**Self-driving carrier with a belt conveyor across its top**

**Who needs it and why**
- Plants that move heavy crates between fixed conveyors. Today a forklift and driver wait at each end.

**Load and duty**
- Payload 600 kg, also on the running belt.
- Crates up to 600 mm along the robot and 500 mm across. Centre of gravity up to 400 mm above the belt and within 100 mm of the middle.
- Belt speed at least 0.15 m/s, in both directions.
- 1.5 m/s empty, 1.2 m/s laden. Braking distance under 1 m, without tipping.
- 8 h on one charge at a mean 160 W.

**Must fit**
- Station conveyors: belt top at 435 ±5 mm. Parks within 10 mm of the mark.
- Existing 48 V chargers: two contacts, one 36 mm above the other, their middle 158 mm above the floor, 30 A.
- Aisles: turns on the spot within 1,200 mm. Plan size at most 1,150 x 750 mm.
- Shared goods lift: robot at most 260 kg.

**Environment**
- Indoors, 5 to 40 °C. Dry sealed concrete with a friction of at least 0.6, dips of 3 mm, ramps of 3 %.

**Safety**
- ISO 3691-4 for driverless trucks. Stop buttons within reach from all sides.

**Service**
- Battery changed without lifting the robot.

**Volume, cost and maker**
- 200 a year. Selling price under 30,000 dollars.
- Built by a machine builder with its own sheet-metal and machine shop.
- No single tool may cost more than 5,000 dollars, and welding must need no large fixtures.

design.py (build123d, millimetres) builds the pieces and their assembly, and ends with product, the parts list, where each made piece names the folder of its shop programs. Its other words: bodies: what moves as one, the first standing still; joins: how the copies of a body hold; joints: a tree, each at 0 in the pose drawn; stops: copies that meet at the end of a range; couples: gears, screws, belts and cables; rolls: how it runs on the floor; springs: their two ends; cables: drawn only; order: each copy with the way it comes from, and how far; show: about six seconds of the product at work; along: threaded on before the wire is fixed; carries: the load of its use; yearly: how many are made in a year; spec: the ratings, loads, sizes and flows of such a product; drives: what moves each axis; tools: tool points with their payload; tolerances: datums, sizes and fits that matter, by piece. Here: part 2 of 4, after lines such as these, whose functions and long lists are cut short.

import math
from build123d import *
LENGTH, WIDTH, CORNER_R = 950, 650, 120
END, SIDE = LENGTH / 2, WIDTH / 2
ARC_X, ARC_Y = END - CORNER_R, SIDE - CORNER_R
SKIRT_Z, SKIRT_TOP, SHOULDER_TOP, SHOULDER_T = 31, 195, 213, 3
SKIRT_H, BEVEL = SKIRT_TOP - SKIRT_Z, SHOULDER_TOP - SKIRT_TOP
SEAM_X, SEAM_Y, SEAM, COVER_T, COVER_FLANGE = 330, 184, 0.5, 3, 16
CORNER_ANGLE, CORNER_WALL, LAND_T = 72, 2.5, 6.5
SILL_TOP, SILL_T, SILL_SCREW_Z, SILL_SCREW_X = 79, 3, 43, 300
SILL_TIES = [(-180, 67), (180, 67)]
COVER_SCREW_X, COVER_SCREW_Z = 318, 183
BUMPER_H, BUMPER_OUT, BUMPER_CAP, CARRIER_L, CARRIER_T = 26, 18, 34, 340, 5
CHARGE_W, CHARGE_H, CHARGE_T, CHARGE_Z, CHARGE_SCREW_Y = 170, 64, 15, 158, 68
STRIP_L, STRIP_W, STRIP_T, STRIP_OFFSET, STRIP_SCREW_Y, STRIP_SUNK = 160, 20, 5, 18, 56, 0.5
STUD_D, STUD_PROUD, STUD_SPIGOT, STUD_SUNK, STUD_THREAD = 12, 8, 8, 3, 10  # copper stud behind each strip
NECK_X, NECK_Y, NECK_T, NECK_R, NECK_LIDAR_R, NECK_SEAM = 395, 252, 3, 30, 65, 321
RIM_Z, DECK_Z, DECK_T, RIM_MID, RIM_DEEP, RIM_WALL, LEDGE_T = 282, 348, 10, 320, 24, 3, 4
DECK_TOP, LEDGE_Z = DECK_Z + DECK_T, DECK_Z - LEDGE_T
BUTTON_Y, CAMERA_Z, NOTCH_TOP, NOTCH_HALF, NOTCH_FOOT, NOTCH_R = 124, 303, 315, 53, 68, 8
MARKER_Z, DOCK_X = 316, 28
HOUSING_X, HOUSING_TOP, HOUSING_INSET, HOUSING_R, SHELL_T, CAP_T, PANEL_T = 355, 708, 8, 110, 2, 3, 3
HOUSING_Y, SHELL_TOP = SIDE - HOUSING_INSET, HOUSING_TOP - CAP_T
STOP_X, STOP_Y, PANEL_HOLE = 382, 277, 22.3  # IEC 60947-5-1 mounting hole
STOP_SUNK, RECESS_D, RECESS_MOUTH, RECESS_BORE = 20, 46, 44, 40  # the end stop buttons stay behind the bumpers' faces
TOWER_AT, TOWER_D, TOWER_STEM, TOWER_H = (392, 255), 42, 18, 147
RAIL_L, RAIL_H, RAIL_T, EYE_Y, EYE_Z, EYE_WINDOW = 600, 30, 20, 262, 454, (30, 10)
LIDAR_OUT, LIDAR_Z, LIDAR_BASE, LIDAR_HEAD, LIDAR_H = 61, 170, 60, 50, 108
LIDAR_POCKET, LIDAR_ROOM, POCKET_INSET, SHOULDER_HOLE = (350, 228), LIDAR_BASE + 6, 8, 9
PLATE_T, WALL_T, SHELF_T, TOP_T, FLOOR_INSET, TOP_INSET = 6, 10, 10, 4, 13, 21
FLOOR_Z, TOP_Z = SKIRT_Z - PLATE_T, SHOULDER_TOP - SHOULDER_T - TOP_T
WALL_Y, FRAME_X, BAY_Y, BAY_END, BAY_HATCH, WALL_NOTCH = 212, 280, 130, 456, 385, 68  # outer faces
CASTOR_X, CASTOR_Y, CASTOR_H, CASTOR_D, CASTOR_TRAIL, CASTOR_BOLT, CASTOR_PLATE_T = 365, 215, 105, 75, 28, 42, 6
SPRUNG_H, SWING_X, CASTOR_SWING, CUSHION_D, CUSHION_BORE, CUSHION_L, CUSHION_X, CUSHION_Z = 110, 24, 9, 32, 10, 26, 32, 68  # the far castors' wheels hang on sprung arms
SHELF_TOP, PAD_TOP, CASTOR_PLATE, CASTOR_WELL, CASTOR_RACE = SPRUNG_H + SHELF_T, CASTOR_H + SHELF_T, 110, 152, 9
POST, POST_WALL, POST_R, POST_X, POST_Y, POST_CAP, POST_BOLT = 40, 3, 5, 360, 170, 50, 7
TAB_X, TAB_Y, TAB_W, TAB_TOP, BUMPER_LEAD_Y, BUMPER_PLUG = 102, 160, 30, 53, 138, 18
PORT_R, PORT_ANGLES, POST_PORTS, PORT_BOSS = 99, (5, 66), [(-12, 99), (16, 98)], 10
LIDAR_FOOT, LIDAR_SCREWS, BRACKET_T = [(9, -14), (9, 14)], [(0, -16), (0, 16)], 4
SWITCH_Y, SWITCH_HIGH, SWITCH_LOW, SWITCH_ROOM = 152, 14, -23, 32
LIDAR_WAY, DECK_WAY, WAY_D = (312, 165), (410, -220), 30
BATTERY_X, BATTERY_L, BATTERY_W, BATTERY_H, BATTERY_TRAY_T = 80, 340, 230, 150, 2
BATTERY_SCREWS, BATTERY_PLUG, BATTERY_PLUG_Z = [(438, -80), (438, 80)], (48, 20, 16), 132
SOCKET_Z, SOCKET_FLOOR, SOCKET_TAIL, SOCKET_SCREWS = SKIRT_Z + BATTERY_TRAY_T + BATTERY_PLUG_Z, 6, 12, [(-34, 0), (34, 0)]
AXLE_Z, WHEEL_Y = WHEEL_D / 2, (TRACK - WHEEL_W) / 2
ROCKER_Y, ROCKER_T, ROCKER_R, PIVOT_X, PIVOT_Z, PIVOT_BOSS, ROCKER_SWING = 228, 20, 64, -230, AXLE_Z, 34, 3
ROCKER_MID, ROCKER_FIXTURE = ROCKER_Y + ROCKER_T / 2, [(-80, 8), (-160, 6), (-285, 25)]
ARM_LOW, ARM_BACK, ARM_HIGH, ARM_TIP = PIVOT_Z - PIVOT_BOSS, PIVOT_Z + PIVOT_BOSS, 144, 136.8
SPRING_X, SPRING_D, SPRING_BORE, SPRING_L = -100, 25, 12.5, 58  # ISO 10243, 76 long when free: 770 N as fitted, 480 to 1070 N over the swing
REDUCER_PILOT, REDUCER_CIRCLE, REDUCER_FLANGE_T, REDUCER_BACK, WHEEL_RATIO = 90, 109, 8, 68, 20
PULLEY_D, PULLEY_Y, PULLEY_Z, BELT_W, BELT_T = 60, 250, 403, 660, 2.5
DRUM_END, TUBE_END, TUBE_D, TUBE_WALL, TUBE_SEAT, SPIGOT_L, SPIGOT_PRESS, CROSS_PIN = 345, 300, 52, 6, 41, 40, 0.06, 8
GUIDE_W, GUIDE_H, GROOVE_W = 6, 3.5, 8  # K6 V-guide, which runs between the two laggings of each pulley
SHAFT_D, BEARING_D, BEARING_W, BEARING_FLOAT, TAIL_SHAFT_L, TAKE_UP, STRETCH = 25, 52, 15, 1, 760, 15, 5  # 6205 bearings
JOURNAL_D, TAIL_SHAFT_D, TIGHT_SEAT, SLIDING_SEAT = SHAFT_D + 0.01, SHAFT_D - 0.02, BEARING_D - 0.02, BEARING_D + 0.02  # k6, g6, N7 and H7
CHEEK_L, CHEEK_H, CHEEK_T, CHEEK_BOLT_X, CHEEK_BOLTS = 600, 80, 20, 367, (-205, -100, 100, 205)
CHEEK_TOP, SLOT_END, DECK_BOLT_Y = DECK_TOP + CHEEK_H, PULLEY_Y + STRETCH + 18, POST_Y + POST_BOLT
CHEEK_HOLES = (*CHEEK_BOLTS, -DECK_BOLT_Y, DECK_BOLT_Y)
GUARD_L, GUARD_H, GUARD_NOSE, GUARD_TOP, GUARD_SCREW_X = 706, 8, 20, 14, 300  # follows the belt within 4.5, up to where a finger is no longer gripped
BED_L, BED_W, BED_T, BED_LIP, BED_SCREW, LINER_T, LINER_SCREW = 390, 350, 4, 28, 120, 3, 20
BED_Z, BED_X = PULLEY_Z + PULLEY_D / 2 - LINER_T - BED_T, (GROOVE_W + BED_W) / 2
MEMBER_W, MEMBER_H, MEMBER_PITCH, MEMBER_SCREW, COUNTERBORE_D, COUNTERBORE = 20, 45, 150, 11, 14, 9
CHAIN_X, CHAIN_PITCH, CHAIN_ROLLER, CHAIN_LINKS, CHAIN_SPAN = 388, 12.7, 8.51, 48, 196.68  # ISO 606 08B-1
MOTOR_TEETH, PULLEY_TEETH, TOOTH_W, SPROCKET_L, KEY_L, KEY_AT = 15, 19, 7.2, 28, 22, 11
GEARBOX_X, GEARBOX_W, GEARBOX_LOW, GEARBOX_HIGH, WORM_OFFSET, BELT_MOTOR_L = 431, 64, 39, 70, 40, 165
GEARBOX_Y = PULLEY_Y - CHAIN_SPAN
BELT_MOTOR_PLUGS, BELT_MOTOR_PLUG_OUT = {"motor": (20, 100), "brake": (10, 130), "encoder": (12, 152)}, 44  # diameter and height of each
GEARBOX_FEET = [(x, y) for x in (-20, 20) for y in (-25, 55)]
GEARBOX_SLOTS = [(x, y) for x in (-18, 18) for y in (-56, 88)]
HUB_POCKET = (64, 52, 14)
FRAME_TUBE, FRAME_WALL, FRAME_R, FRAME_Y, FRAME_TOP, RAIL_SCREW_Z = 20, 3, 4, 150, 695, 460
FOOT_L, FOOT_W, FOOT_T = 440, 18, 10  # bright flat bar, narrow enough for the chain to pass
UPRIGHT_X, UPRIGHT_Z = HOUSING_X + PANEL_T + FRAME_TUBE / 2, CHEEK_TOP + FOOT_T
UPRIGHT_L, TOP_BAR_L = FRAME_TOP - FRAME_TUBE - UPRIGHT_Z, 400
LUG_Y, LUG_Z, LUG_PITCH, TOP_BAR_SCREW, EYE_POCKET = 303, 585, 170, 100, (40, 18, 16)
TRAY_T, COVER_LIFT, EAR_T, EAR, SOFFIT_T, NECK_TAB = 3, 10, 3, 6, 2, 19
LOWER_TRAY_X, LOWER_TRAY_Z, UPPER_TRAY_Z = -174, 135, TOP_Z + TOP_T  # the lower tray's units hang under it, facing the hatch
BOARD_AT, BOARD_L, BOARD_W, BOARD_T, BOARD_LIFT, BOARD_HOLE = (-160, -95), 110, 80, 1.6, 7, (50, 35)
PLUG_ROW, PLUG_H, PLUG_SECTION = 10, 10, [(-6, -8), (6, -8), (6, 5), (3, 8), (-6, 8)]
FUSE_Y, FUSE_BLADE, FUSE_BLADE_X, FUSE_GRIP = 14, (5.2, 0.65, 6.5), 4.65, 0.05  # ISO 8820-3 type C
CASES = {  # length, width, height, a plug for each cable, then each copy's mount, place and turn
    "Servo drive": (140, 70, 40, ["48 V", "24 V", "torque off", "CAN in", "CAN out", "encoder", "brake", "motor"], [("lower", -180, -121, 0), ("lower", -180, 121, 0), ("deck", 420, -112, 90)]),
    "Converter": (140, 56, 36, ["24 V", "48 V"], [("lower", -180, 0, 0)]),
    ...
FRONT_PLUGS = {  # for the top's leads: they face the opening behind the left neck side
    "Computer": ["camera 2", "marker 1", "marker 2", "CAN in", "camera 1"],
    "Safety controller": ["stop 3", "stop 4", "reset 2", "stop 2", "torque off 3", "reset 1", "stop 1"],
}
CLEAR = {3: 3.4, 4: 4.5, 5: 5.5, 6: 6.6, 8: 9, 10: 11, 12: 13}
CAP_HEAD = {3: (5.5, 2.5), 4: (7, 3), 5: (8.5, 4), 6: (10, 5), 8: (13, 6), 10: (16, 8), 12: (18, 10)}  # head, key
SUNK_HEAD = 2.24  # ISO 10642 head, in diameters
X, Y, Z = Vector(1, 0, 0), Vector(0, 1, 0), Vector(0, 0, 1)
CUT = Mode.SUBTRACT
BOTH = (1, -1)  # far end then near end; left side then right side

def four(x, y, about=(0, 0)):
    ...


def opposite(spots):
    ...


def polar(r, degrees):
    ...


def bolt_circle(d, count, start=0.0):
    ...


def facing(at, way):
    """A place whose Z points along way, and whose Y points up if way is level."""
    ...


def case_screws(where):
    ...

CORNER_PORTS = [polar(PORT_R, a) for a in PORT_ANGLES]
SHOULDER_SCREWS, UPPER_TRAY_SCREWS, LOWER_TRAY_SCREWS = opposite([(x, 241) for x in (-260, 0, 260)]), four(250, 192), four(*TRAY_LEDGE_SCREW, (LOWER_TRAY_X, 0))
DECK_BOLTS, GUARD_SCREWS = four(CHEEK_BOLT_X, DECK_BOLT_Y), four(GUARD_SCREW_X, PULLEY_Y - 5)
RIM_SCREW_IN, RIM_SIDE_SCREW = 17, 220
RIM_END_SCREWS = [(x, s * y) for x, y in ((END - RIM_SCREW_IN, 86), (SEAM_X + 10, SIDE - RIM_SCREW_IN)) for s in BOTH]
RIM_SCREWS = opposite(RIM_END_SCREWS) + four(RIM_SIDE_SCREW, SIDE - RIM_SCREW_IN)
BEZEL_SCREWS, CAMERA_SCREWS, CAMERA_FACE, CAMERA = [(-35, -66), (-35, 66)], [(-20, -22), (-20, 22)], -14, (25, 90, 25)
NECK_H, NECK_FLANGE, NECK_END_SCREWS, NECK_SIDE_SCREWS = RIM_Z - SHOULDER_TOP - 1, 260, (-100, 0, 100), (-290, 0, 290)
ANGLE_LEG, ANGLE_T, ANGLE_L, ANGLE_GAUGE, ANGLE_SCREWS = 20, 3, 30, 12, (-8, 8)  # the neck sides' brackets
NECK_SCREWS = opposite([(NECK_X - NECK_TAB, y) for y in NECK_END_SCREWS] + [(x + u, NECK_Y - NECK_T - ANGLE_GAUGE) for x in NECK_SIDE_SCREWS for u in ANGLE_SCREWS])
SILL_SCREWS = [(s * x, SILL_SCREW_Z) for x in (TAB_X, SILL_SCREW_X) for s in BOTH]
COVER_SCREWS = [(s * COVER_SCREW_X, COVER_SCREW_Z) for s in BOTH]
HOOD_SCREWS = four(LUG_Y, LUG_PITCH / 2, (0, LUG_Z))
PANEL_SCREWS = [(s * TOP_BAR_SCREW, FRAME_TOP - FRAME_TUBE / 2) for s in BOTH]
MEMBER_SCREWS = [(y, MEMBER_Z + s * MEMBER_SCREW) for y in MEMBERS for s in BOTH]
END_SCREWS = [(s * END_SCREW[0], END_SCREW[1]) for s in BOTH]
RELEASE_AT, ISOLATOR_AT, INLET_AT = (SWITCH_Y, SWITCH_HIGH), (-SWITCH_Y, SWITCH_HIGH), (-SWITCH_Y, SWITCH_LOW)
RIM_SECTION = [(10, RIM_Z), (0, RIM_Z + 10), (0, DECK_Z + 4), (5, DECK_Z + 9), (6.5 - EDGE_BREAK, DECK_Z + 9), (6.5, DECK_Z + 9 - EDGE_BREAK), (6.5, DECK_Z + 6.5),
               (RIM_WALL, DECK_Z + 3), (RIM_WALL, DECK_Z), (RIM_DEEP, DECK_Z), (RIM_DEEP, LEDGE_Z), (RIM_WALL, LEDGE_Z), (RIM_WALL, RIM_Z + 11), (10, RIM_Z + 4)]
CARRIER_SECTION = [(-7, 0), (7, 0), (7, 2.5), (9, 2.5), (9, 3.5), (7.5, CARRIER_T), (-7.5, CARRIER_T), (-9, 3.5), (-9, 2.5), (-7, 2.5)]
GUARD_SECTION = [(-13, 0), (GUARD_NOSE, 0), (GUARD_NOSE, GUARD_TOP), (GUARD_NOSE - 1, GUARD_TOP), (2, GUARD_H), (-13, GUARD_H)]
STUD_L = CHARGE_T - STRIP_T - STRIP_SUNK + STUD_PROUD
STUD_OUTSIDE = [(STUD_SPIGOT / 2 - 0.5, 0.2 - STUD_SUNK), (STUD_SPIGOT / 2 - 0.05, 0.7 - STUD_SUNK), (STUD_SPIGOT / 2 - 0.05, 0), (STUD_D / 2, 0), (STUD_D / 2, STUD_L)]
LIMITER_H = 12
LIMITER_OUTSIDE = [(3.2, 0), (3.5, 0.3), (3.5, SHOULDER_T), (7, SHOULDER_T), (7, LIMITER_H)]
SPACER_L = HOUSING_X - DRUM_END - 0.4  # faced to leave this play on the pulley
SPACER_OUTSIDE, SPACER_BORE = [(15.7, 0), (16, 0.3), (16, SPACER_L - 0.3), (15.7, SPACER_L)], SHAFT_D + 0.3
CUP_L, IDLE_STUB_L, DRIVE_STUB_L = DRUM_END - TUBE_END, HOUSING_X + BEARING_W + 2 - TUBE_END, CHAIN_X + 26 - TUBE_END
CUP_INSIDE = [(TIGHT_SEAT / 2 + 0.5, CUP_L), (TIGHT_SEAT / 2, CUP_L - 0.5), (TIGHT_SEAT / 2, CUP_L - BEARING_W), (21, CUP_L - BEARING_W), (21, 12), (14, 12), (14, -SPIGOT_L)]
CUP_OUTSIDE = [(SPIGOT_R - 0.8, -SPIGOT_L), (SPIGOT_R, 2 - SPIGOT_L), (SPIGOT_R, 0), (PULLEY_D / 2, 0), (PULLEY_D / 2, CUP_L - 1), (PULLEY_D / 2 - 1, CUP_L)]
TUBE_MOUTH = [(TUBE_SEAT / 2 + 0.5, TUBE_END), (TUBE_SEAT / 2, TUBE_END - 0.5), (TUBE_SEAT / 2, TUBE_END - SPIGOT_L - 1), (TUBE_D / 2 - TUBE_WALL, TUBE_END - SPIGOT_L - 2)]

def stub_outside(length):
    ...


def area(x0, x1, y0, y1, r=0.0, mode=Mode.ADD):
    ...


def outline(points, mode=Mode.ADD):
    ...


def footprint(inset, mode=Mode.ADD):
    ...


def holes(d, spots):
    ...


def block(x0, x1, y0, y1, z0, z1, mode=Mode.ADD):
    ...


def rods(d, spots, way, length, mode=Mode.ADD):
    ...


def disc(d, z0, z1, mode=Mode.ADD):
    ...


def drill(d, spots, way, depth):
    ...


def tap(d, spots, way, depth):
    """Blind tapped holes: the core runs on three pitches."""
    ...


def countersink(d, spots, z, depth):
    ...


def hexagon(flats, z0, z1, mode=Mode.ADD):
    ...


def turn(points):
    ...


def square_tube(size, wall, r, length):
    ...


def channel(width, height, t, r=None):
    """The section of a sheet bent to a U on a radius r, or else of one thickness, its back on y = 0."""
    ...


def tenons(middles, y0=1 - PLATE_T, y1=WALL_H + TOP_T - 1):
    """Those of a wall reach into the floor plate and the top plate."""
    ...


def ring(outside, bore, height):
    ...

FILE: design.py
def make_sprung_castor_fork():
    top, pin, nose = SPRUNG_H - CASTOR_PLATE_T - CASTOR_RACE, CASTOR_D / 2, CUSHION_X + CUSHION_L
    under, chin = top - 9, CUSHION_Z - 18
    with BuildPart() as fork:
        with BuildSketch(Plane.XZ):
            outline([(SWING_X - 11, pin), (SWING_X + 6, pin - 9), (nose + 6, chin), (nose + 6, under), (SWING_X - 11, under)])
            with Locations((SWING_X, pin)):
                Circle(11)
        extrude(amount=23, both=True)
        block(0, nose, -18, 18, 0, under, CUT)
        block(SWING_X - 11, SWING_X - 2, -18, 18, under - 7, under)  # the spring's preload holds the arm against this stop
        rods(12, [(SWING_X, -25, pin)], Y, 50)
        rods(CUSHION_BORE - 0.2, [(nose, 0, CUSHION_Z)], -X, 5)
        disc(78, under, top)
        disc(40.1, top - 7.1, top, CUT)
    return fork.part


def make_sprung_castor_arm():
    pin = CASTOR_D / 2
    with BuildPart() as arm:
        with BuildSketch(Plane.XZ):
            outline([(-CASTOR_TRAIL - 14, pin), (-CASTOR_TRAIL, pin - 15), (SWING_X, pin - 9), (SWING_X, CUSHION_Z), (2 - CASTOR_TRAIL, 78), (-2 - CASTOR_TRAIL, 78)])  # its heel ends the travel
            with Locations((-CASTOR_TRAIL, pin)):
                Circle(16)
                Circle(7.55, mode=CUT)
        extrude(amount=8.8, both=True)
        with BuildSketch(Plane.XZ):
            area(SWING_X - 2, CUSHION_X, pin, CUSHION_Z + CUSHION_D / 2)
            with Locations((SWING_X, pin)):
                Circle(10)
        extrude(amount=17.8, both=True)
        rods(CUSHION_BORE - 0.2, [(CUSHION_X, 0, CUSHION_Z)], X, 5)
        drill(12.1, [(SWING_X, -18, pin)], Y, 36)
    return arm.part


def make_sprung_castor_spring():
    with BuildPart() as cushion:
        disc(CUSHION_D, 0, CUSHION_L)  # 1 longer when free
        disc(CUSHION_BORE, 0, CUSHION_L, CUT)
    return cushion.part


def make_castor_wheel():
    with BuildPart() as twin:
        disc(CASTOR_D, 9, 34)
        disc(CASTOR_D, -34, -9)
        fillet(twin.edges().filter_by(GeomType.CIRCLE), 3)
        disc(50, 31, 34, CUT)
        disc(50, -34, -31, CUT)
        disc(15, -33, 33)
    return twin.part


# Base covers

def corner_wall(first, last):
    """The skin of a corner between two angles."""
    Circle(CORNER_R)
    Circle(CORNER_R - CORNER_WALL, mode=CUT)
    outline([(0, 0), polar(2 * CORNER_R, first), polar(2 * CORNER_R, last)], Mode.INTERSECT)


def screw_ports(spots):
    with Locations(*spots):
        Circle(PORT_BOSS / 2)
    holes(4.2, spots)


def tap_ports(spots):
    for s in BOTH:
        drill(5, [(x, y, s * SKIRT_H / 2) for x, y in spots], -s * Z, 12)


def make_corner_cover():
    edge, lip = SEAM_Y + SEAM - ARC_Y, CORNER_R - COVER_FLANGE
    with BuildPart() as cover:
        with BuildSketch():
            corner_wall(0, CORNER_ANGLE)
            area(CORNER_R - CORNER_WALL, CORNER_R, edge, 0)
            area(lip, CORNER_R, edge, edge + CORNER_WALL)  # the end cover's flange bears on this lip
            area(lip - CORNER_WALL, lip, edge - 6, edge + CORNER_WALL)
            with Locations(*[Rot(0, 0, a) for a in PORT_ANGLES]):  # webs and screw ports
                area(PORT_R, CORNER_R - 1, -CORNER_WALL / 2, CORNER_WALL / 2)
            screw_ports(CORNER_PORTS)
        extrude(amount=SKIRT_H / 2, both=True)
        tap_ports(CORNER_PORTS)
    return cover.part


def make_corner_post():
    land, edge = CORNER_R - COVER_T, SEAM_X + SEAM - ARC_X
    with BuildPart() as post:
        with BuildSketch():
            corner_wall(CORNER_ANGLE + 0.3, 90)
            area(edge, 0, land, CORNER_R)
            area(SILL_SCREW_X - 10 - ARC_X, edge + 3, land - LAND_T, land)  # land behind the side cover
            for x, y in POST_PORTS:
                area(x - CORNER_WALL / 2, x + CORNER_WALL / 2, y, land)
            screw_ports(POST_PORTS)
        extrude(amount=SKIRT_H / 2, both=True)
        tap_ports(POST_PORTS)
        drill(5, [(x - ARC_X, land, s * (COVER_SCREW_Z - SILL_SCREW_Z) / 2) for x in (COVER_SCREW_X, SILL_SCREW_X) for s in BOTH], -Y, LAND_T)
    return post.part


def make_side_cover():
    with BuildPart() as cover:
        with BuildSketch():
            with Locations((0, -SKIRT_Z)):
                area(SEAM - SEAM_X, SEAM_X - SEAM, SKIRT_Z, SKIRT_TOP - SEAM, 1)
                holes(6.6, SILL_SCREWS + COVER_SCREWS)
                holes(6.4, SILL_TIES)
        extrude(amount=COVER_T)
    return cover.part


def make_sill():
    with BuildPart() as sill:
        with BuildSketch():
            with Locations((0, -SKIRT_Z)):
                area(-SEAM_X, SEAM_X, SKIRT_Z, SILL_TOP, 2)
                holes(6.6, SILL_SCREWS + SILL_TIES)
        extrude(amount=SILL_T)
    return sill.part


def end_cover(charging):
    with BuildPart() as cover:
        with BuildSketch():
            channel(2 * SEAM_Y, COVER_FLANGE, COVER_T)
        extrude(amount=SKIRT_H - SEAM)
        drill(6.6, [(s * TAB_Y, 0, SILL_SCREW_Z - SKIRT_Z) for s in BOTH], Y, COVER_T)
        drill(11, [(BUMPER_LEAD_Y, 0, SILL_SCREW_Z - SKIRT_Z)], Y, COVER_T)
        with Locations(facing((0, 0, CHARGE_Z - SKIRT_Z), -Y)):  # flush, painted screws
            countersink(4, END_SCREWS, 0, COVER_T)
        if charging:
            with BuildSketch(Plane.XZ):
                with Locations((0, CHARGE_Z - SKIRT_Z)):
                    RectangleRounded(CHARGE_W + 2, CHARGE_H + 2, 1)
            extrude(amount=-COVER_T, mode=CUT)
        else:
            drill(SWITCH_ROOM, [(y, 0, CHARGE_Z - SKIRT_Z + z) for y, z in (RELEASE_AT, ISOLATOR_AT, INLET_AT)], Y, COVER_T)
    return cover.part


def make_charging_end_cover():
    return end_cover(True)


def make_battery_end_cover():
    return end_cover(False)


def make_bumper_carrier():
    with BuildPart() as carrier:
        with BuildSketch(Plane.YZ):
            outline(CARRIER_SECTION)
        extrude(amount=CARRIER_L / 2, both=True)
        countersink(5, [(s * TAB_Y, 0) for s in BOTH], CARRIER_T, CARRIER_T)
        drill(CLEAR[8], [(s * BUMPER_LEAD_Y, 0, 0) for s in BOTH], Z, CARRIER_T)
    return carrier.part


def make_bumper():
    with BuildPart() as bumper:
        block(-SEAM_Y, SEAM_Y, -BUMPER_H / 2, BUMPER_H / 2, 0, BUMPER_OUT)
        fillet(bumper.edges().filter_by(Axis.X).group_by(Axis.Z)[-1], 10)
        fillet([e for e in bumper.edges() if abs(e.center().X) > SEAM_Y - 1 and e.center().Z > 1], 4)
        with BuildSketch(Plane.YZ):
            outline(CARRIER_SECTION)
        extrude(amount=CARRIER_L / 2 + 0.5, both=True, mode=CUT)
        with BuildSketch(Plane.YZ):
            with Locations((0, 11)):
                SlotOverall(16, 7)  # switching chamber
        extrude(amount=SEAM_Y - BUMPER_CAP, both=True, mode=CUT)
        with BuildSketch(*[Plane.YZ.offset(s * (SEAM_Y - BUMPER_CAP)) for s in BOTH]):  # seams of the end caps
            area(-BUMPER_H, BUMPER_H, 0, BUMPER_H)
            area(SEAM - BUMPER_H / 2, BUMPER_H / 2 - SEAM, -BUMPER_OUT, BUMPER_OUT - SEAM, 10 - SEAM, CUT)
        extrude(amount=SEAM, both=True, mode=CUT)
        drill(11.5, [(s * TAB_Y, 0, 0) for s in BOTH], Z, BUMPER_OUT)  # the carrier's screws pass through the caps
        rods(8, [(BUMPER_LEAD_Y, 0, CARRIER_T)], -Z, BUMPER_PLUG)  # M8 plug
    return bumper.part


def make_charge_insulator():
    with BuildPart() as insulator:
        block(-CHARGE_W / 2, CHARGE_W / 2, -CHARGE_H / 2, CHARGE_H / 2, 0, CHARGE_T)
        with Locations((0, STRIP_OFFSET, CHARGE_T), (0, -STRIP_OFFSET, CHARGE_T)):
            Box(CHARGE_W, STRIP_W + 0.6, 2 * (STRIP_T + STRIP_SUNK), mode=CUT)
        drill(CLEAR[5], four(STRIP_SCREW_Y, STRIP_OFFSET), Z, CHARGE_T)
        drill(STUD_D + 1, opposite([(0, STRIP_OFFSET)]), Z, CHARGE_T)
        countersink(5, [(s * CHARGE_SCREW_Y, 0) for s in BOTH], CHARGE_T, CHARGE_T)
    return insulator.part


def make_charge_strip():
    with BuildPart() as strip:
        block(-STRIP_L / 2, STRIP_L / 2, -STRIP_W / 2, STRIP_W / 2, 0, STRIP_T)
        countersink(5, [(s * STRIP_SCREW_Y, 0) for s in BOTH], STRIP_T, STRIP_T)
        disc(STUD_SPIGOT, 0, STUD_SUNK, CUT)
    return strip.part


def make_charge_stud():
    """Silver-brazed into its strip. The cable's lug is clamped on its end, copper to copper, with no laminate under the screw."""
    with BuildPart() as stud:
        turn([(0, STUD_OUTSIDE[0][1]), *STUD_OUTSIDE, (0, STUD_L)])
        tap(5, [(0, 0, STUD_L)], -Z, STUD_THREAD)
    return stud.part


def make_ring_terminal():
    with BuildPart() as terminal:
        disc(10, 0, 1)
        block(0, 12, -2.5, 2.5, 0, 1)
        rods(6.5, [(10, 0, 3.3)], X, 12)
        disc(5.3, 0, 1, CUT)
    return terminal.part


def make_sense_terminal():
    with BuildPart() as terminal:
        disc(10, 0, 1)
        block(-10, 0, -1.5, 1.5, 0, 1)
        rods(4, [(-8, 0, 2.1)], -X, 10)
        disc(5.3, 0, 1, CUT)
    return terminal.part


def shoulder_form(under, drop=0):
    """The bevelled top of the base, less a skin of the given thickness, and run on below its rim by drop."""
    inset = under * math.sqrt(2)
    with BuildPart() as form:
        with BuildSketch(Plane.XY.offset(-drop - 1)):
            footprint(inset - drop)
        extrude(amount=BEVEL - under + drop + 1)
        chamfer(form.edges().group_by(Axis.Z)[-1], BEVEL - under + drop)
        fillet(form.edges().group_by(Axis.Z)[-1], 9 - under)
        split(bisect_by=Plane.XY.offset(-drop))
    return form.part


def shoulder_openings():
    with BuildSketch() as openings:
        area(LIDAR_POCKET[0], END, LIDAR_POCKET[1], WIDTH, 8)
        with Locations(Pos(CASTOR_X, CASTOR_Y) * Rot(0, 0, 45) * Pos(LIDAR_OUT, 0)):
            area(-LIDAR_ROOM / 2, LIDAR_ROOM, -LIDAR_ROOM / 2, LIDAR_ROOM / 2, 12)
            area(-SIDE, SIDE, -SIDE, -LIDAR_ROOM / 2, mode=CUT)
        footprint(POCKET_INSET, Mode.INTERSECT)
        fillet([openings.vertices().sort_by_distance(corner)[0] for corner in ((SEAM_X, SIDE), (END, LIDAR_POCKET[1] + LIDAR_ROOM))], 4.5)
        add(openings.sketch, rotation=180)
        RectangleRounded(2 * NECK_X - 14, 412, 12)
    return openings.sketch


def make_shoulder_cover():
    outside, inside, openings = shoulder_form(0, -SEAM), shoulder_form(SHOULDER_T, 1), shoulder_openings()
    with BuildPart() as cover:
        add(outside)
        add(inside, mode=CUT)
        with BuildSketch():  # the trimmed rim has no knife edge
            footprint(2 * SEAM)
        extrude(amount=BEVEL, mode=Mode.INTERSECT)
        extrude(openings, amount=BEVEL, mode=CUT)
        drill(SHOULDER_HOLE, SHOULDER_SCREWS, Z, BEVEL)  # wide, so that the plastic can grow
    return cover.part


def neck_angle(length, height, screws):
    """A wall that hangs from a screwed flange, which points toward +Y."""
    t = NECK_T
    with BuildPart() as angle:
        with BuildSketch(Plane.YZ):
            area(0, SIDE, -SIDE, 0, 2 * t)
            area(t, WIDTH, -WIDTH, -t, t, CUT)
            area(-1, NECK_TAB + 9, -height, 1, mode=Mode.INTERSECT)
        extrude(amount=length / 2, both=True)
        drill(5.5, [(x, NECK_TAB, 0) for x in screws], -Z, t)
    return angle.part


def make_neck_side():
    with BuildPart() as side:
        with BuildSketch():
            area(SEAM - NECK_SEAM, NECK_SEAM - SEAM, -NECK_H, -SEAM, 1)
            holes(5.5, [(x, -ANGLE_GAUGE) for x in NECK_SIDE_SCREWS])  # in the deck's shadow
        extrude(amount=NECK_T)
    return side.part


def make_neck_bracket():
    with BuildPart() as bracket:
        with BuildSketch(Plane.YZ):
            area(0, ANGLE_LEG, 0, ANGLE_T)
            area(0, ANGLE_T, 0, ANGLE_LEG)
        extrude(amount=ANGLE_L / 2, both=True)
        drill(5, [(x, ANGLE_GAUGE, 0) for x in ANGLE_SCREWS], Z, ANGLE_T)
        drill(4, [(0, 0, ANGLE_GAUGE)], Y, ANGLE_T)
    return bracket.part


def make_neck_end():
    t, tab = NECK_T, neck_angle(NECK_FLANGE, 4 * NECK_T, NECK_END_SCREWS)
    with BuildPart() as neck:
        with BuildSketch():
            for inset, mode in ((0, Mode.ADD), (t, CUT)):
                with BuildSketch(mode=mode) as wall:
                    Rectangle(2 * (NECK_X - inset), 2 * (NECK_Y - inset))
                    fillet([v for v in wall.vertices() if v.X * v.Y > 0], NECK_LIDAR_R - inset)
                    fillet([v for v in wall.vertices() if v.X * v.Y < 0], NECK_R - inset)
            area(-NECK_SEAM - SEAM, LENGTH, -WIDTH, WIDTH, mode=CUT)
        extrude(amount=-NECK_H)
        with Locations(Location((-NECK_X, 0), -90)):
            block(-NECK_FLANGE / 2 - t, NECK_FLANGE / 2 + t, -1, t + 1, -3 * t, 0, CUT)
            add(tab)
    return neck.part


def make_shoulder_spacer():
    """Its shank takes the screw's force off the plastic; its collar backs the neck."""
    with BuildPart() as spacer:
        turn([(CLEAR[4] / 2, 0), *LIMITER_OUTSIDE, (CLEAR[4] / 2, LIMITER_H)])
    return spacer.part


def make_lidar_bracket():
    t, rise, web = BRACKET_T, LIDAR_Z - SHELF_TOP, 26
    with BuildPart() as bracket:
        with BuildSketch(Plane.XZ) as side:
            outline([(0, 0), (web + t, 0), (web + t, rise - t), (LIDAR_OUT + 26, rise - t), (LIDAR_OUT + 26, rise), (web, rise), (web, t), (0, t)])
            for corner, r in (((web + t, 0), 2 * t), ((web, rise), 2 * t), ((web, t), t), ((web + t, rise - t), t)):
                fillet(side.vertices().sort_by_distance(corner)[0], r)
        extrude(amount=24, both=True)
        drill(CLEAR[5], LIDAR_FOOT, Z, t)
        drill(CLEAR[4], [(LIDAR_OUT + x, y, rise) for x, y in LIDAR_SCREWS], -Z, t)
    return bracket.part


def make_lidar_plate():
    with BuildPart() as plate:
        with BuildSketch():
            area(0, LIDAR_OUT + 26, -24, 24, 3)
            holes(CLEAR[5], LIDAR_FOOT)
            holes(CLEAR[4], [(LIDAR_OUT + x, y) for x, y in LIDAR_SCREWS])
        extrude(amount=BRACKET_T)
    return plate.part


def make_lidar():
    r = LIDAR_HEAD / 2
    with BuildPart() as lidar:
        with BuildSketch():
            RectangleRounded(LIDAR_BASE, LIDAR_BASE, 10)
        extrude(amount=56)
        turn([(0, 56), (r + 4.5, 56), (r - 1, 66), (r - 1, LIDAR_H - 16), (r, LIDAR_H - 15), (r, LIDAR_H - 2), (r - 2, LIDAR_H), (0, LIDAR_H)])
        rods(12, [(-LIDAR_BASE / 2, s * 14, 18) for s in BOTH], -X, 10)  # M12 plugs for the safety lines and for Ethernet
        drill(4, LIDAR_SCREWS, Z, 9)
    return lidar.part

# Deck

def make_deck_plate():
    with BuildPart() as deck:
        with BuildSketch():
            footprint(HOUSING_INSET - 0.5)
            holes(WAY_D, opposite([DECK_WAY]))
            area(CHAIN_X - 11, CHAIN_X + 11, GEARBOX_Y + 20, PULLEY_Y + 26, 6, CUT)  # room for the chain's slack strand
            holes(8, [(s * CHEEK_BOLT_X, y) for s in BOTH for y in CHEEK_BOLTS])
            holes(6, [(GEARBOX_X + x, GEARBOX_Y + y) for x, y in GEARBOX_SLOTS])
            holes(4, RIM_SCREWS + case_screws("deck") + opposite([(END + x, y) for x, y in BEZEL_SCREWS]))
            holes(5, GUARD_SCREWS)
            holes(CLEAR[8], DECK_BOLTS)
        extrude(amount=DECK_T)
    return deck.part


def camera_notch(x, inset=0.0, foot=RIM_Z - 2):
    """The outline of the camera's recess, across the robot at x, about the rim's middle height."""
    with BuildSketch(Plane.YZ.offset(x)) as notch:
        wide = NOTCH_HALF + (NOTCH_FOOT - NOTCH_HALF) * (NOTCH_TOP - foot) / (NOTCH_TOP - RIM_Z)
        half = [(wide - inset, foot - RIM_MID), (NOTCH_HALF - inset, NOTCH_TOP - RIM_MID - inset / 2)]
        outline(half + [(-y, z) for y, z in half[::-1]])
        fillet(notch.vertices().group_by(Axis.Y)[-1], NOTCH_R)
    return notch.sketch


def make_rim_end():
    leg, notch = SEAM_X + SEAM - END, camera_notch(1)
    with BuildPart() as rim:
        with BuildLine() as path:
            FilletPolyline((leg, -SIDE), (0, -SIDE), (0, SIDE), (leg, SIDE), radius=CORNER_R)
        with BuildSketch(Plane.YZ.offset(leg)):
            outline([(inset - SIDE, z - RIM_MID) for inset, z in RIM_SECTION])
        sweep(path=path.line)
        extrude(notch, amount=-14, mode=CUT)
        drill(PANEL_HOLE, [(0, -BUTTON_Y, 0)], -X, RIM_WALL)
        drill(RECESS_MOUTH + 0.2, [(0, BUTTON_Y, 0)], -X, RIM_WALL)
        drill(CLEAR[4], [(x - END, y, LEDGE_Z - RIM_MID) for x, y in RIM_END_SCREWS], Z, LEDGE_T)
    return rim.part


def make_rim_side():
    with BuildPart() as rim:
        with BuildSketch(Plane.YZ):
            outline([(inset, z - RIM_MID) for inset, z in RIM_SECTION])
        extrude(amount=SEAM_X - SEAM, both=True)
        drill(16.5, [(0, 0, MARKER_Z - RIM_MID)], Y, RIM_WALL)
        drill(8.3, [(DOCK_X, 0, MARKER_Z - RIM_MID)], Y, RIM_WALL)
        drill(CLEAR[4], [(s * RIM_SIDE_SCREW, RIM_SCREW_IN, LEDGE_Z - RIM_MID) for s in BOTH], Z, LEDGE_T)
    return rim.part


def make_soffit():
    with BuildPart() as soffit:
        with BuildSketch():
            footprint(11)
            RectangleRounded(700, 404, 8, mode=CUT)
            with Locations(*four(POST_X - 12, POST_Y)):  # the post caps pass here
                RectangleRounded(82, 64, 8, mode=CUT)
            holes(5, RIM_SCREWS)
            holes(5.4, NECK_SCREWS)
        extrude(amount=SOFFIT_T)
    return soffit.part


def make_camera_bezel():
    foot, back = RIM_Z + SOFFIT_T + 1, -44
    roof, top = CAMERA_Z + CAMERA[2] / 2 - RIM_MID, DECK_Z - RIM_MID
    front, mouth, floor = camera_notch(0, 1, foot), camera_notch(0, 4, foot - 1), camera_notch(CAMERA_FACE + 3, 10, foot - 1)
    with BuildPart() as bezel:
        extrude(front, amount=CAMERA_FACE)
        loft([mouth.face(), floor.face()], ruled=True, mode=CUT)
        with BuildSketch(Plane.YZ):
            with Locations((0, CAMERA_Z - RIM_MID)):
                SlotOverall(80, 10)
        extrude(amount=CAMERA_FACE, mode=CUT)
        block(CAMERA_FACE, CAMERA_FACE + 8, -44, 44, roof - 3, roof + 4)  # roof, web and ears
        block(back, CAMERA_FACE, -44, 44, roof, roof + 4)
        block(back, back + 5, -44, 44, roof, top)
        block(back, -RIM_DEEP - 2, -74, 74, top - 5, top)
        drill(CLEAR[4], [(x, y, top) for x, y in BEZEL_SCREWS], -Z, 5)
        drill(CLEAR[3], [(x, y, roof) for x, y in CAMERA_SCREWS], Z, 4)
    return bezel.part


def make_depth_camera():
    deep, wide, high = CAMERA
    with BuildPart() as camera:
        with BuildSketch(Plane.YZ):
            RectangleRounded(wide, high, 9)
        extrude(amount=-deep)
        with BuildSketch(Plane.YZ):
            SlotOverall(79, 9)
        extrude(amount=2.5)
        drill(3, [(x - CAMERA_FACE, y, high / 2) for x, y in CAMERA_SCREWS], -Z, 6)
    return camera.part


def panel_fitting(thread, head, rise, deep):
    """A round button or sensor that goes through a panel: z = 0 is the panel's front."""
    with BuildPart() as fitting:
        turn([(0, -deep), (thread / 2, -deep), (thread / 2, 0), (head / 2, 0), (head / 2, rise / 2), (head / 2 - rise / 2, rise),
              (0.36 * thread, rise), (0.36 * thread, rise - 0.5), (0, rise - 0.5)])
    return fitting.part


def make_main_switch():
    with BuildPart() as switch:
        disc(38, -36, -PLATE_T)
        disc(22, -PLATE_T, 10)
        block(-8.5, 8.5, -2.5, 2.5, 10, 22)
        rods(8, [(0, s * 10, -36) for s in BOTH], -Z, 12)
    return switch.part


def make_stop_recess():
    """Its step bears on the back of the rim's wall and so sets its depth for welding."""
    hole, step = PANEL_HOLE / 2, STOP_SUNK - RIM_WALL
    with BuildPart() as recess:
        turn([(hole, -RIM_WALL), (RECESS_D / 2, -RIM_WALL), (RECESS_D / 2, step), (RECESS_MOUTH / 2, step), (RECESS_MOUTH / 2, STOP_SUNK),
              (RECESS_BORE / 2 + 0.5, STOP_SUNK), (RECESS_BORE / 2, STOP_SUNK - 0.5), (RECESS_BORE / 2, 0), (hole, 0)])
    return recess.part


def make_stop_body():
    with BuildPart() as body:
        disc(28, 0, 10)
        fillet(body.edges().sort_by(Axis.Z)[-1], 1.2)
        disc(22, -13, 0)
        disc(18.2, 3, 10, CUT)
    return body.part


def make_stop_head():
    with BuildPart() as head:
        turn([(0, 8), (9, 8), (9, 15), (14, 16), (18, 21), (18, 30), (0, 30)])
        fillet(head.edges().sort_by(Axis.Z)[-1], 6)
    return head.part


def make_stop_contacts():
    with BuildPart() as contacts:
        block(-14.5, 14.5, -14.5, 14.5, -19, -13)
        for s in BOTH:
            block(s * 0.2, s * 10, -19, 19, -47, -19)
    return contacts.part


# Conveyor

def bearing_seat(hand):
    """Diameter and depth: the drive end locates the pulley, the idle end floats."""
    return (TIGHT_SEAT, BEARING_W) if hand > 0 else (SLIDING_SEAT, BEARING_W + BEARING_FLOAT)


def side_plate(hand):
    """Origin on the inner face, at the pulleys' height; the drive pulley lies toward hand."""
    low, slot = DECK_TOP - PULLEY_Z, SHAFT_D / 2 + 0.1
    seat, seat_depth = bearing_seat(hand)
    screws = [(y, z - PULLEY_Z, CHEEK_T) for y, z in MEMBER_SCREWS]
    with BuildPart() as plate:
        with BuildSketch():
            area(-CHEEK_L / 2, CHEEK_L / 2, low, low + CHEEK_H)
            holes(BEARING_D - 6, [(hand * PULLEY_Y, 0)])
            area(-hand * SLOT_END, hand * (TAKE_UP + slot - PULLEY_Y), -slot, slot, 4.5, CUT)
        extrude(amount=CHEEK_T)
        drill(seat, [(hand * PULLEY_Y, 0, 0)], Z, seat_depth)
        chamfer([e for e in plate.edges().filter_by(GeomType.CIRCLE).group_by(Axis.Z)[0] if abs(e.radius - seat / 2) < 0.01], 0.5)
        drill(CLEAR[8], screws, -Z, CHEEK_T)
        drill(COUNTERBORE_D, screws, -Z, COUNTERBORE)
        drill(CLEAR[8], [(y, low, CHEEK_BOLT_X - HOUSING_X) for y in CHEEK_HOLES], Y, CHEEK_H)
        drill(10.5, [(-hand * CHEEK_L / 2, 0, CHEEK_BOLT_X - HOUSING_X)], hand * X, CHEEK_L / 2 - PULLEY_Y)
        if hand > 0:
            with BuildSketch(Plane.XY.offset(CHEEK_T)):  # room for the motor sprocket's hub
                with Locations((GEARBOX_Y, 0)):
                    SlotOverall(*HUB_POCKET[:2])
            extrude(amount=-HUB_POCKET[2], mode=CUT)
    return plate.part


def make_drive_side_plate():
    return side_plate(1)


def make_idle_side_plate():
    return side_plate(-1)


def make_cross_member():
    with BuildPart() as member:
        Box(2 * HOUSING_X, MEMBER_W, MEMBER_H)
        for s in BOTH:
            tap(8, [(s * HOUSING_X, 0, k * MEMBER_SCREW) for k in BOTH], -s * X, 17)
            tap(4, [(s * BED_X + k * BED_SCREW, 0, MEMBER_H / 2) for k in BOTH], -Z, 10)
    return member.part


def make_slider_bed():
    with BuildPart() as bed:
        with BuildSketch(Plane.YZ):
            channel(BED_L, -BED_LIP, BED_T)
        extrude(amount=BED_W / 2, both=True)
        countersink(4, four(BED_SCREW, MEMBER_PITCH), 0, BED_T)
        drill(4, [(0, -BED_L / 2, -LINER_SCREW)], Y, BED_L)
    return bed.part


def make_bed_liner():
    """The belt slides on it with a friction of 0.2 to 0.25. Its lips take the drag, and one screw in the middle of each lets it grow."""
    with BuildPart() as liner:
        with BuildSketch(Plane.YZ):
            channel(BED_L + 2 * LINER_T, -BED_LIP - LINER_T, LINER_T, 2 * BED_T)
        extrude(amount=BED_W / 2 - 1, both=True)
        drill(5, [(0, -BED_L, -LINER_T - LINER_SCREW)], Y, 2 * BED_L)
    return liner.part


def cross_hole(z):
    drill(CROSS_PIN, [(0, -TUBE_D, z - SPIGOT_L / 2)], Y, 2 * TUBE_D)


def pulley_tube(pinned):
    half = [(TUBE_D / 2, TUBE_END), *TUBE_MOUTH]
    with BuildPart() as tube:
        turn(half + [(r, -z) for r, z in half[::-1]])
        if pinned:
            cross_hole(TUBE_END)
    return tube.part


def make_drive_tube():
    return pulley_tube(True)


def make_tail_tube():
    return pulley_tube(False)


def keyway(width, floor, z):
    with BuildSketch(Plane.YZ.offset(floor)) as slot:
        with Locations((0, z)):
            SlotOverall(KEY_L, width - 0.03, rotation=90)  # P9
    extrude(slot.sketch, amount=width, mode=CUT)


def make_drive_stub():
    with BuildPart() as stub:
        turn([(0, -SPIGOT_L), *stub_outside(DRIVE_STUB_L), (0, DRIVE_STUB_L)])
        keyway(8, SHAFT_D / 2 - 4, CHAIN_X + KEY_AT - TUBE_END)  # DIN 6885, 8 x 7
        cross_hole(0)
    return stub.part


def make_idle_stub():
    with BuildPart() as stub:
        turn([(0, -SPIGOT_L), *stub_outside(IDLE_STUB_L), (0, IDLE_STUB_L)])
    return stub.part


def make_lagging():
    return ring(PULLEY_D, TUBE_D, TUBE_END - GROOVE_W / 2)


def make_bearing_cup():
    with BuildPart() as cup:
        turn(CUP_OUTSIDE + CUP_INSIDE)
    return cup.part


def make_tail_shaft():
    with BuildPart() as shaft:
        rods(TAIL_SHAFT_D, [(-TAIL_SHAFT_L / 2, 0, 0)], X, TAIL_SHAFT_L)
        drill(10, [(s * CHEEK_BOLT_X, -SHAFT_D / 2, 0) for s in BOTH], Y, SHAFT_D)
    return shaft.part


def make_tail_spacer():
    with BuildPart() as spacer:
        turn([(SPACER_BORE / 2, 0), *SPACER_OUTSIDE, (SPACER_BORE / 2, SPACER_L)])
    return spacer.part


def make_nip_guard():
    with BuildPart() as guard:
        with BuildSketch(Plane.YZ):
            outline(GUARD_SECTION)
        extrude(amount=GUARD_L / 2, both=True)
        countersink(5, [(x, y - PULLEY_Y) for x, y in GUARD_SCREWS[:2]], GUARD_H, GUARD_H)
    return guard.part


def make_belt():
    r = PULLEY_D / 2
    half = [(GUIDE_W / 2 - 1.2, r - GUIDE_H), (GUIDE_W / 2, r), (BELT_W / 2, r), (BELT_W / 2, r + BELT_T)]
    with BuildPart() as belt:
        with BuildSketch(Plane.XZ.offset(-PULLEY_Y), mode=Mode.PRIVATE) as section:
            outline(half + [(-x, z) for x, z in half[::-1]])
        extrude(section.sketch, amount=2 * PULLEY_Y, dir=-Y)
        revolve(section.sketch, axis=Axis((0, PULLEY_Y, 0), -X), revolution_arc=180)
        add(belt.part, rotation=(180, 0, 0))
    return belt.part


def key(width, height):
    with BuildPart() as part:
        with BuildSketch(Plane.YZ):
            SlotOverall(KEY_L, width, rotation=90)
        extrude(amount=height)
    return part.part


def pitch_radius(teeth):
    return CHAIN_PITCH / 2 / math.sin(math.pi / teeth)


def sprocket(teeth, tips, hub, bore, key_w, key_top):
    """ISO 606 teeth about z = 0, the hub toward +Z; a tooth gap and the keyway point along +X."""
    p, seat, flank = pitch_radius(teeth), 0.505 * CHAIN_ROLLER, 0.12 * CHAIN_ROLLER * (teeth + 2)
    way = Vector(*polar(1, 110 + 45 / teeth))
    foot, centre = Vector(p, 0) + way * seat, Vector(p, 0) + way * (seat + flank)
    middle, tip = [centre + (foot - centre).rotate(Axis.Z, math.degrees(run / flank)) for run in (3, 6)]
    below = [Vector(v.X, -v.Y) for v in (foot, middle, tip)]
    with BuildSketch() as gap:
        with BuildLine():
            ThreePointArc(foot, (p - seat, 0), below[0])
            ThreePointArc(*below)
            Polyline(below[2], below[2] + 2 * X, tip + 2 * X, tip)
            ThreePointArc(tip, middle, foot)
        make_face()
    with BuildPart() as wheel:
        half, root = TOOTH_W / 2, (tips - CHAIN_PITCH) / 2
        turn([(bore / 2, -half), (root, -half), (tips / 2, 1.6 - half), (tips / 2, half - 1.6), (root, half), (hub / 2, half), (hub / 2, SPROCKET_L - half), (bore / 2, SPROCKET_L - half)])
        with BuildSketch():
            with PolarLocations(0, teeth):
                add(gap.sketch)
        extrude(amount=half, both=True, mode=CUT)
        block(0, key_top, -key_w / 2, key_w / 2, -half, SPROCKET_L, CUT)
        drill(6, [(0, 0, SPROCKET_L / 2)], Y, hub / 2)
    return wheel.part


def chain_pins():
    """Clockwise from the top of the motor sprocket, which turns about the origin."""
    r1, r2 = pitch_radius(MOTOR_TEETH), pitch_radius(PULLEY_TEETH)
    a = math.degrees(math.asin((r1 - r2) / CHAIN_SPAN))
    run, wrap, far = polar(CHAIN_SPAN / CHAIN_PITCH, a)[0], PULLEY_TEETH * (0.5 - a / 180), CHAIN_SPAN * X
    pins = []
    for s in range(CHAIN_LINKS):
        if s < run:
            pins.append(Vector(polar(r1, 90 - a)) + polar(s * CHAIN_PITCH, -a))
        elif s < run + wrap:
            pins.append(far + polar(r2, 90 - a - (s - run) * 360 / PULLEY_TEETH))
        elif s < 2 * run + wrap:
            pins.append(far + polar(r2, a - 90) - polar((s - run - wrap) * CHAIN_PITCH, a))
        else:
            pins.append(Vector(polar(r1, a - 90 - (s - 2 * run - wrap) * 360 / MOTOR_TEETH)))
    return pins


def make_chain():
    pins = chain_pins()
    links = [Location((p + q) / 2, math.degrees(math.atan2(q.Y - p.Y, q.X - p.X))) for p, q in zip(pins, pins[1:] + pins[:1])]
    with BuildPart() as chain:
        for plates, z in ((links[::2], 4.75), (links[1::2], 6.5)):
            with BuildSketch(Plane.XY.offset(z), Plane.XY.offset(-z)):
                with Locations(*plates):
                    SlotCenterToCenter(CHAIN_PITCH, 11.8)
            extrude(amount=0.8, both=True)
        with Locations(*pins):
            Cylinder(2.2, 17)
            Cylinder(CHAIN_ROLLER / 2, 7.6)
    return chain.part


def make_gearbox_plate():
    with BuildPart() as plate:
        with BuildSketch():
            area(-GEARBOX_W / 2, GEARBOX_W / 2, GEARBOX_SLOTS[0][1] - 16, GEARBOX_SLOTS[1][1] + 16, 5)
            with Locations(*GEARBOX_SLOTS):  # the slots tension the chain
                SlotCenterToCenter(8, CLEAR[6], rotation=90, mode=CUT)
        extrude(amount=PLATE_T)
        countersink(6, GEARBOX_FEET, PLATE_T, PLATE_T)
    return plate.part


def make_belt_gearbox():
    half = GEARBOX_W / 2
    with BuildPart() as box:
        with BuildSketch(Plane.YZ):
            area(-42, WORM_OFFSET + 32, -GEARBOX_LOW, 46, 8)
        extrude(amount=half, both=True)
        rods(52, [(0, WORM_OFFSET, 0)], Z, GEARBOX_HIGH)
        block(-30, 30, WORM_OFFSET - 30, WORM_OFFSET + 30, GEARBOX_HIGH - 8, GEARBOX_HIGH)
        drill(30.1, [(-half, 0, 0)], X, GEARBOX_W - 6)
        drill(6, [(x, y, -GEARBOX_LOW) for x, y in GEARBOX_FEET], Z, 13)
    return box.part


def make_gearbox_shaft():
    face = CHAIN_X - GEARBOX_X + GEARBOX_W / 2
    with BuildPart() as shaft:
        disc(30, face - GEARBOX_W + 6.1, -TOOTH_W / 2)
        disc(20, -TOOTH_W / 2, SPROCKET_L - TOOTH_W / 2)
        keyway(6, 6.5, KEY_AT)
    return shaft.part


def make_belt_motor():
    with BuildPart() as motor:
        with BuildSketch():
            RectangleRounded(60, 60, 10)
        extrude(amount=BELT_MOTOR_L - 45)
        disc(56, 0, BELT_MOTOR_L)  # brake and Hall sensors
        for d, z in BELT_MOTOR_PLUGS.values():
            rods(d, [(0, 0, z)], -Y, BELT_MOTOR_PLUG_OUT)
    return motor.part


# End housings

def housing_plan(inset=0.0, mode=Mode.ADD):
    """About the middle of the housing's inner face."""
    area(-LENGTH, END - HOUSING_INSET - HOUSING_X - inset, inset - HOUSING_Y, HOUSING_Y - inset, HOUSING_R - inset, mode)
    area(-2 * LENGTH, 0, -WIDTH, WIDTH, mode=CUT)


def make_housing_shell():
    with BuildPart() as shell:
        with BuildSketch():
            housing_plan()
            housing_plan(SHELL_T, CUT)
        extrude(amount=SHELL_TOP - DECK_TOP - SEAM)
    return shell.part


def housing_top(d, spots):
    with BuildPart() as cap:
        with BuildSketch():
            housing_plan()
            holes(d, [(x - HOUSING_X, y) for x, y in spots])
        extrude(amount=CAP_T)
    return cap.part


def make_near_housing_top():
    return housing_top(PANEL_HOLE, [(STOP_X, s * STOP_Y) for s in BOTH])


def make_far_housing_top():
    return housing_top(12.3, [TOWER_AT])


def make_hood_strip():
    with BuildPart() as strip:
        with BuildSketch():
            RectangleRounded(2 * (HOUSING_Y - SHELL_T - LUG_Y) - 0.5, LUG_PITCH + 30, 2)
            holes(3, [(0, s * LUG_PITCH / 2) for s in BOTH])
        extrude(amount=PLATE_T)
    return strip.part


def make_inner_panel():
    half = HOUSING_Y - SHELL_T - SEAM
    with BuildPart() as panel:
        with BuildSketch():
            with Locations((0, -CHEEK_TOP)):
                area(-half, half, DECK_TOP + SEAM, SHELL_TOP - SEAM, 1)
                area(-CHEEK_L / 2 - SEAM, CHEEK_L / 2 + SEAM, 0, CHEEK_TOP + SEAM, 1, CUT)
                holes(CLEAR[6], [(s * FRAME_Y, RAIL_SCREW_Z) for s in BOTH])
                holes(8, [(s * EYE_Y, EYE_Z) for s in BOTH])
        extrude(amount=PANEL_T)
        countersink(3, [(y, z - CHEEK_TOP) for y, z in HOOD_SCREWS + PANEL_SCREWS], PANEL_T, PANEL_T)
    return panel.part


def make_frame_foot():
    with BuildPart() as foot:
        with BuildSketch():
            Rectangle(FOOT_W, FOOT_L)
            holes(CLEAR[8], [(0, y) for y in CHEEK_HOLES])
        extrude(amount=FOOT_T)
    return foot.part


def make_frame_upright():
    with BuildPart() as upright:
        with BuildSketch():
            Rectangle(FRAME_TUBE, FRAME_TUBE)
        extrude(amount=UPRIGHT_L)
        drill(7, [(-FRAME_TUBE / 2, 0, RAIL_SCREW_Z - UPRIGHT_Z)], X, FRAME_TUBE)
    return upright.part


def make_frame_bar():
    with BuildPart() as bar:
        square_tube(FRAME_TUBE, FRAME_WALL, FRAME_R, TOP_BAR_L)
        drill(3, [(-FRAME_TUBE / 2, 0, TOP_BAR_L / 2 + s * TOP_BAR_SCREW) for s in BOTH], X, FRAME_WALL)
    return bar.part


def make_guide_rail():
    middle = CHEEK_TOP + RAIL_H / 2
    eyes = [(s * EYE_Y, EYE_Z - middle) for s in BOTH]
    with BuildPart() as rail:
        with BuildSketch(Plane.YZ):
            area(-RAIL_H / 2, RAIL_H / 2, 0, RAIL_T, 2)
        extrude(amount=RAIL_L / 2, both=True)
        for size, depth in ((EYE_WINDOW, RAIL_T), (EYE_POCKET[:2], EYE_POCKET[2])):
            with BuildSketch():
                with Locations(*eyes):
                    RectangleRounded(*size, 4.5)
            extrude(amount=depth, mode=CUT)
        tap(6, [(s * FRAME_Y, RAIL_SCREW_Z - middle, 0) for s in BOTH], Z, 12)
    return rail.part


def make_photo_eye():
    with BuildPart() as eye:
        for (wide, high), depth in ((EYE_WINDOW, RAIL_T - 0.5), (EYE_POCKET[:2], EYE_POCKET[2] - 0.1)):
            with BuildSketch():
                RectangleRounded(wide - 0.3, high - 0.3, 4.4)
            extrude(amount=depth)
    return eye.part


def make_signal_tower():
    r = TOWER_D / 2
    with BuildPart() as tower:
        turn([(0, -14), (6, -14), (6, 0), (9, 0), (9, 2), (6, 3), (6, TOWER_STEM - 5), (10, TOWER_STEM), (r, TOWER_STEM), (r, TOWER_H), (0, TOWER_H)])
        fillet([e for e in tower.edges().filter_by(GeomType.CIRCLE) if e.radius > r - 1], 4)
    return tower.part


# Electrics

def make_lower_tray():
    with BuildPart() as tray:
        with BuildSketch():
            RectangleRounded(184, 358, 8)
            with Locations((-LOWER_TRAY_X, 0)):
                holes(5, LOWER_TRAY_SCREWS)
                holes(5.4, case_screws("lower"))
        extrude(amount=TRAY_T)
    return tray.part


def make_upper_tray():
    with BuildPart() as tray:
        with BuildSketch():
            RectangleRounded(530, 404, 8)
            SlotOverall(400, 60, mode=CUT)  # the looms rise here
            holes(5, UPPER_TRAY_SCREWS)
            holes(5.4, case_screws("upper"))
            holes(4.2, four(*BOARD_HOLE, BOARD_AT))
        extrude(amount=TRAY_T)
    return tray.part


def make_io_board():
    with BuildPart() as board:
        with BuildSketch():
            Rectangle(BOARD_L, BOARD_W)
            holes(3.2, four(*BOARD_HOLE))
        extrude(amount=BOARD_T)
    return board.part


def cable_bush(plate):
    r = WAY_D / 2
    with BuildPart() as bush:
        turn([(r - 1.5, 1.5), (r + 2, 1.5), (r + 2, 0), (r - 0.1, 0), (r - 0.1, -plate - 0.3), (r + 0.7, -plate - 0.3), (r - 0.5, -plate - 3), (r - 1.5, -plate - 3)])
        block(0, WAY_D, -2.5, 2.5, -WAY_D, WAY_D, CUT)
    return bush.part


def make_socket_bracket():
    with BuildPart() as bracket:
        with BuildSketch():
            area(-45, 45, SKIRT_Z - SOCKET_Z, 20, 2)
            tenons([0], FLOOR_Z + 1 - SOCKET_Z, 0)
            RectangleRounded(48, 20, 3, mode=CUT)
            holes(4, SOCKET_SCREWS)
        extrude(amount=PLATE_T)
    return bracket.part


def make_battery_socket():
    wide, high, _ = BATTERY_PLUG
    with BuildPart() as shroud:
        block(-40, 40, -14, 14, 0, EAR_T)
        block(-28, 28, -14, 14, 0, SOCKET_FLOOR + 12)
        block(-22, 22, -8, 8, -SOCKET_TAIL, 0)
        with BuildSketch(Plane.XY.offset(SOCKET_FLOOR)):
            Rectangle(wide + 1, high + 1)
        extrude(amount=12, taper=-10, mode=CUT)
        drill(CLEAR[4], SOCKET_SCREWS, Z, EAR_T)
    return shroud.part


def plug_spot(name, plug):
    """The plug's end, and the way that it faces."""
    length, width, height, plugs, _ = CASES[name]
    if plug not in plugs:
        front = FRONT_PLUGS[name]
        return ((front.index(plug) - (len(front) - 1) / 2) * length / len(front), width / 2 + PLUG_H, height / 2), Y
    (row, k), count = divmod(plugs.index(plug), PLUG_ROW), min(len(plugs), PLUG_ROW)
    return ((k - (count - 1) / 2) * length / count, (row - 0.5) * width / 2 if len(plugs) > PLUG_ROW else 0, height + PLUG_H), Z


def fuse_seats(*outlets):
    return [Pos(x, FUSE_Y, z - PLUG_H) for (x, _, z), _ in (plug_spot("Drive bus", outlet) for outlet in outlets)]


def fuse_blades(grip=0.0, mode=Mode.ADD):
    width, t, length = FUSE_BLADE
    with Locations(*opposite([(FUSE_BLADE_X, 0)])):
        Box(width, t - grip, length, align=(Align.CENTER, Align.CENTER, Align.MAX), mode=mode)


def make_blade_fuse():
    with BuildPart() as fuse:
        block(-9.5, 9.5, -2, 2, 0, 12)
        block(-9.5, 9.5, -2.5, 2.5, 10, 12)
        fuse_blades()
    return fuse.part


def cased_unit(name, fins=False, aerials=False, fused=()):
    """A bought unit on two ears, with keyed plugs."""
    length, width, height, plugs, _ = CASES[name]
    with BuildPart() as unit:
        with BuildSketch():
            RectangleRounded(length + 4 * EAR, min(width - 6, 40), 3)
            holes(CLEAR[4], bolt_circle(length + 2 * EAR, 2))
        extrude(amount=EAR_T)
        with BuildSketch():
            RectangleRounded(length, width, 3)
        extrude(amount=height)
        with BuildSketch(*[facing(*plug_spot(name, plug)) for plug in plugs + FRONT_PLUGS.get(name, [])]):
            outline(PLUG_SECTION)
        extrude(amount=-PLUG_H)
        if fins:
            with BuildSketch(Plane.XY.offset(height)):
                with Locations(*[(0, s * y) for s in BOTH for y in range(16, width // 2 - 2, 7)]):
                    Rectangle(length - 8, 2)
            extrude(amount=PLUG_H)
        if aerials:
            rods(9, [(s * 30, -18, height) for s in BOTH], Z, 50)
        if fused:
            with Locations(*fuse_seats(*fused)):
                fuse_blades(FUSE_GRIP, CUT)
    return unit.part


def make_battery():
    wide, high, long = BATTERY_PLUG
    with BuildPart() as battery:
        with BuildSketch(Plane.YZ):
            area(-BATTERY_W / 2, BATTERY_W / 2, 0, BATTERY_H, 4)
        extrude(amount=BATTERY_L)
        block(BATTERY_L, BATTERY_L + 30, -95, 95, 0, EAR_T)
        block(BATTERY_L, BATTERY_L + 30, -55, 55, 90, 102)  # handle
        block(BATTERY_L, BATTERY_L + 22, -47, 47, 90, 102, CUT)
        drill(CLEAR[6], [(x - BATTERY_X, y, 0) for x, y in BATTERY_SCREWS], Z, EAR_T)
        block(-long, 0, -wide / 2, wide / 2, BATTERY_PLUG_Z - high / 2, BATTERY_PLUG_Z + high / 2)  # mates as the pack slides home
    return battery.part


# Fasteners

def cap_screw(d, length):
    with BuildPart() as screw:
        disc(d, -length, 0)
        disc(CAP_HEAD[d][0], 0, d)
        hexagon(CAP_HEAD[d][1], 0.45 * d, d, CUT)
    return screw.part


def button_screw(d, length):
    with BuildPart() as screw:
        turn([(0, -length), (d / 2, -length), (d / 2, 0), (0.95 * d, 0), (0.95 * d, 0.1 * d), (0.75 * d, 0.35 * d), (0.4 * d, 0.55 * d), (0, 0.55 * d)])
        hexagon(d / 2 + 0.5, 0.15 * d, d, CUT)
    return screw.part


def sunk_screw(d, length):
    with BuildPart() as screw:
        turn([(0, -length), (d / 2, -length), (d / 2, (1 - SUNK_HEAD) * d / 2), (SUNK_HEAD * d / 2, 0), (0, 0)])
        hexagon({3: 2, 4: 2.5, 5: 3, 6: 4, 10: 6}[d], -0.44 * d, 0, CUT)
    return screw.part


def set_screw(d, length):
    with BuildPart() as screw:
        disc(d, -length, 0)
        hexagon(d / 2, -d / 2, 0, CUT)
    return screw.part


def nut(d, flats, height):
    with BuildPart() as part:
        hexagon(flats, 0, height)
        disc(d, 0, height, CUT)
    return part.part


def make_lock_nut():
    with BuildPart() as part:
        hexagon(8, 0, 4.7)
        disc(7.2, 0, 6.2)
        disc(5, 0, 6.2, CUT)
    return part.part


def clinch_nut(d, body, shank):
    with BuildPart() as part:
        turn([(d / 2, -0.9), (shank / 2, -0.9), (shank / 2, 0), (body / 2, 0), (body / 2, 2), (d / 2, 2)])
    return part.part


def standoff(length, stud):
    with BuildPart() as part:
        hexagon(7, 0, length)
        disc(4, -stud, 0)
        disc(4, length - 8, length, CUT)
    return part.part


# Places
ENDS = [Rot(0, 0, 0), Rot(0, 0, 180)]  # what is drawn for the far end or the right side, and its twin
MODULES = [Location(Plane((0, s * ROCKER_Y, AXLE_Z), X, s * Y)) for s in BOTH]
MOTORS = [m * Pos(0, 0, -REDUCER_BACK) for m in MODULES]
WHEELS = [m * Pos(0, 0, WHEEL_Y - ROCKER_Y) for m in MODULES]
PIVOTS = [facing((PIVOT_X, s * WALL_Y, PIVOT_Z), s * Y) for s in BOTH]
SLEEVES = [p * Pos(0, 0, ROCKER_Y - WALL_Y) for p in PIVOTS]
CASTORS = [Pos(x, y) for x, y in four(CASTOR_X, CASTOR_Y)]
FAR_CASTORS, NEAR_CASTORS = CASTORS[::3], CASTORS[1:3]
CASTOR_AXLE = facing((-CASTOR_TRAIL, 0, CASTOR_D / 2), Y)
SPRINGS = [Pos(SPRING_X, s * ROCKER_MID, ARM_BACK) for s in BOTH]
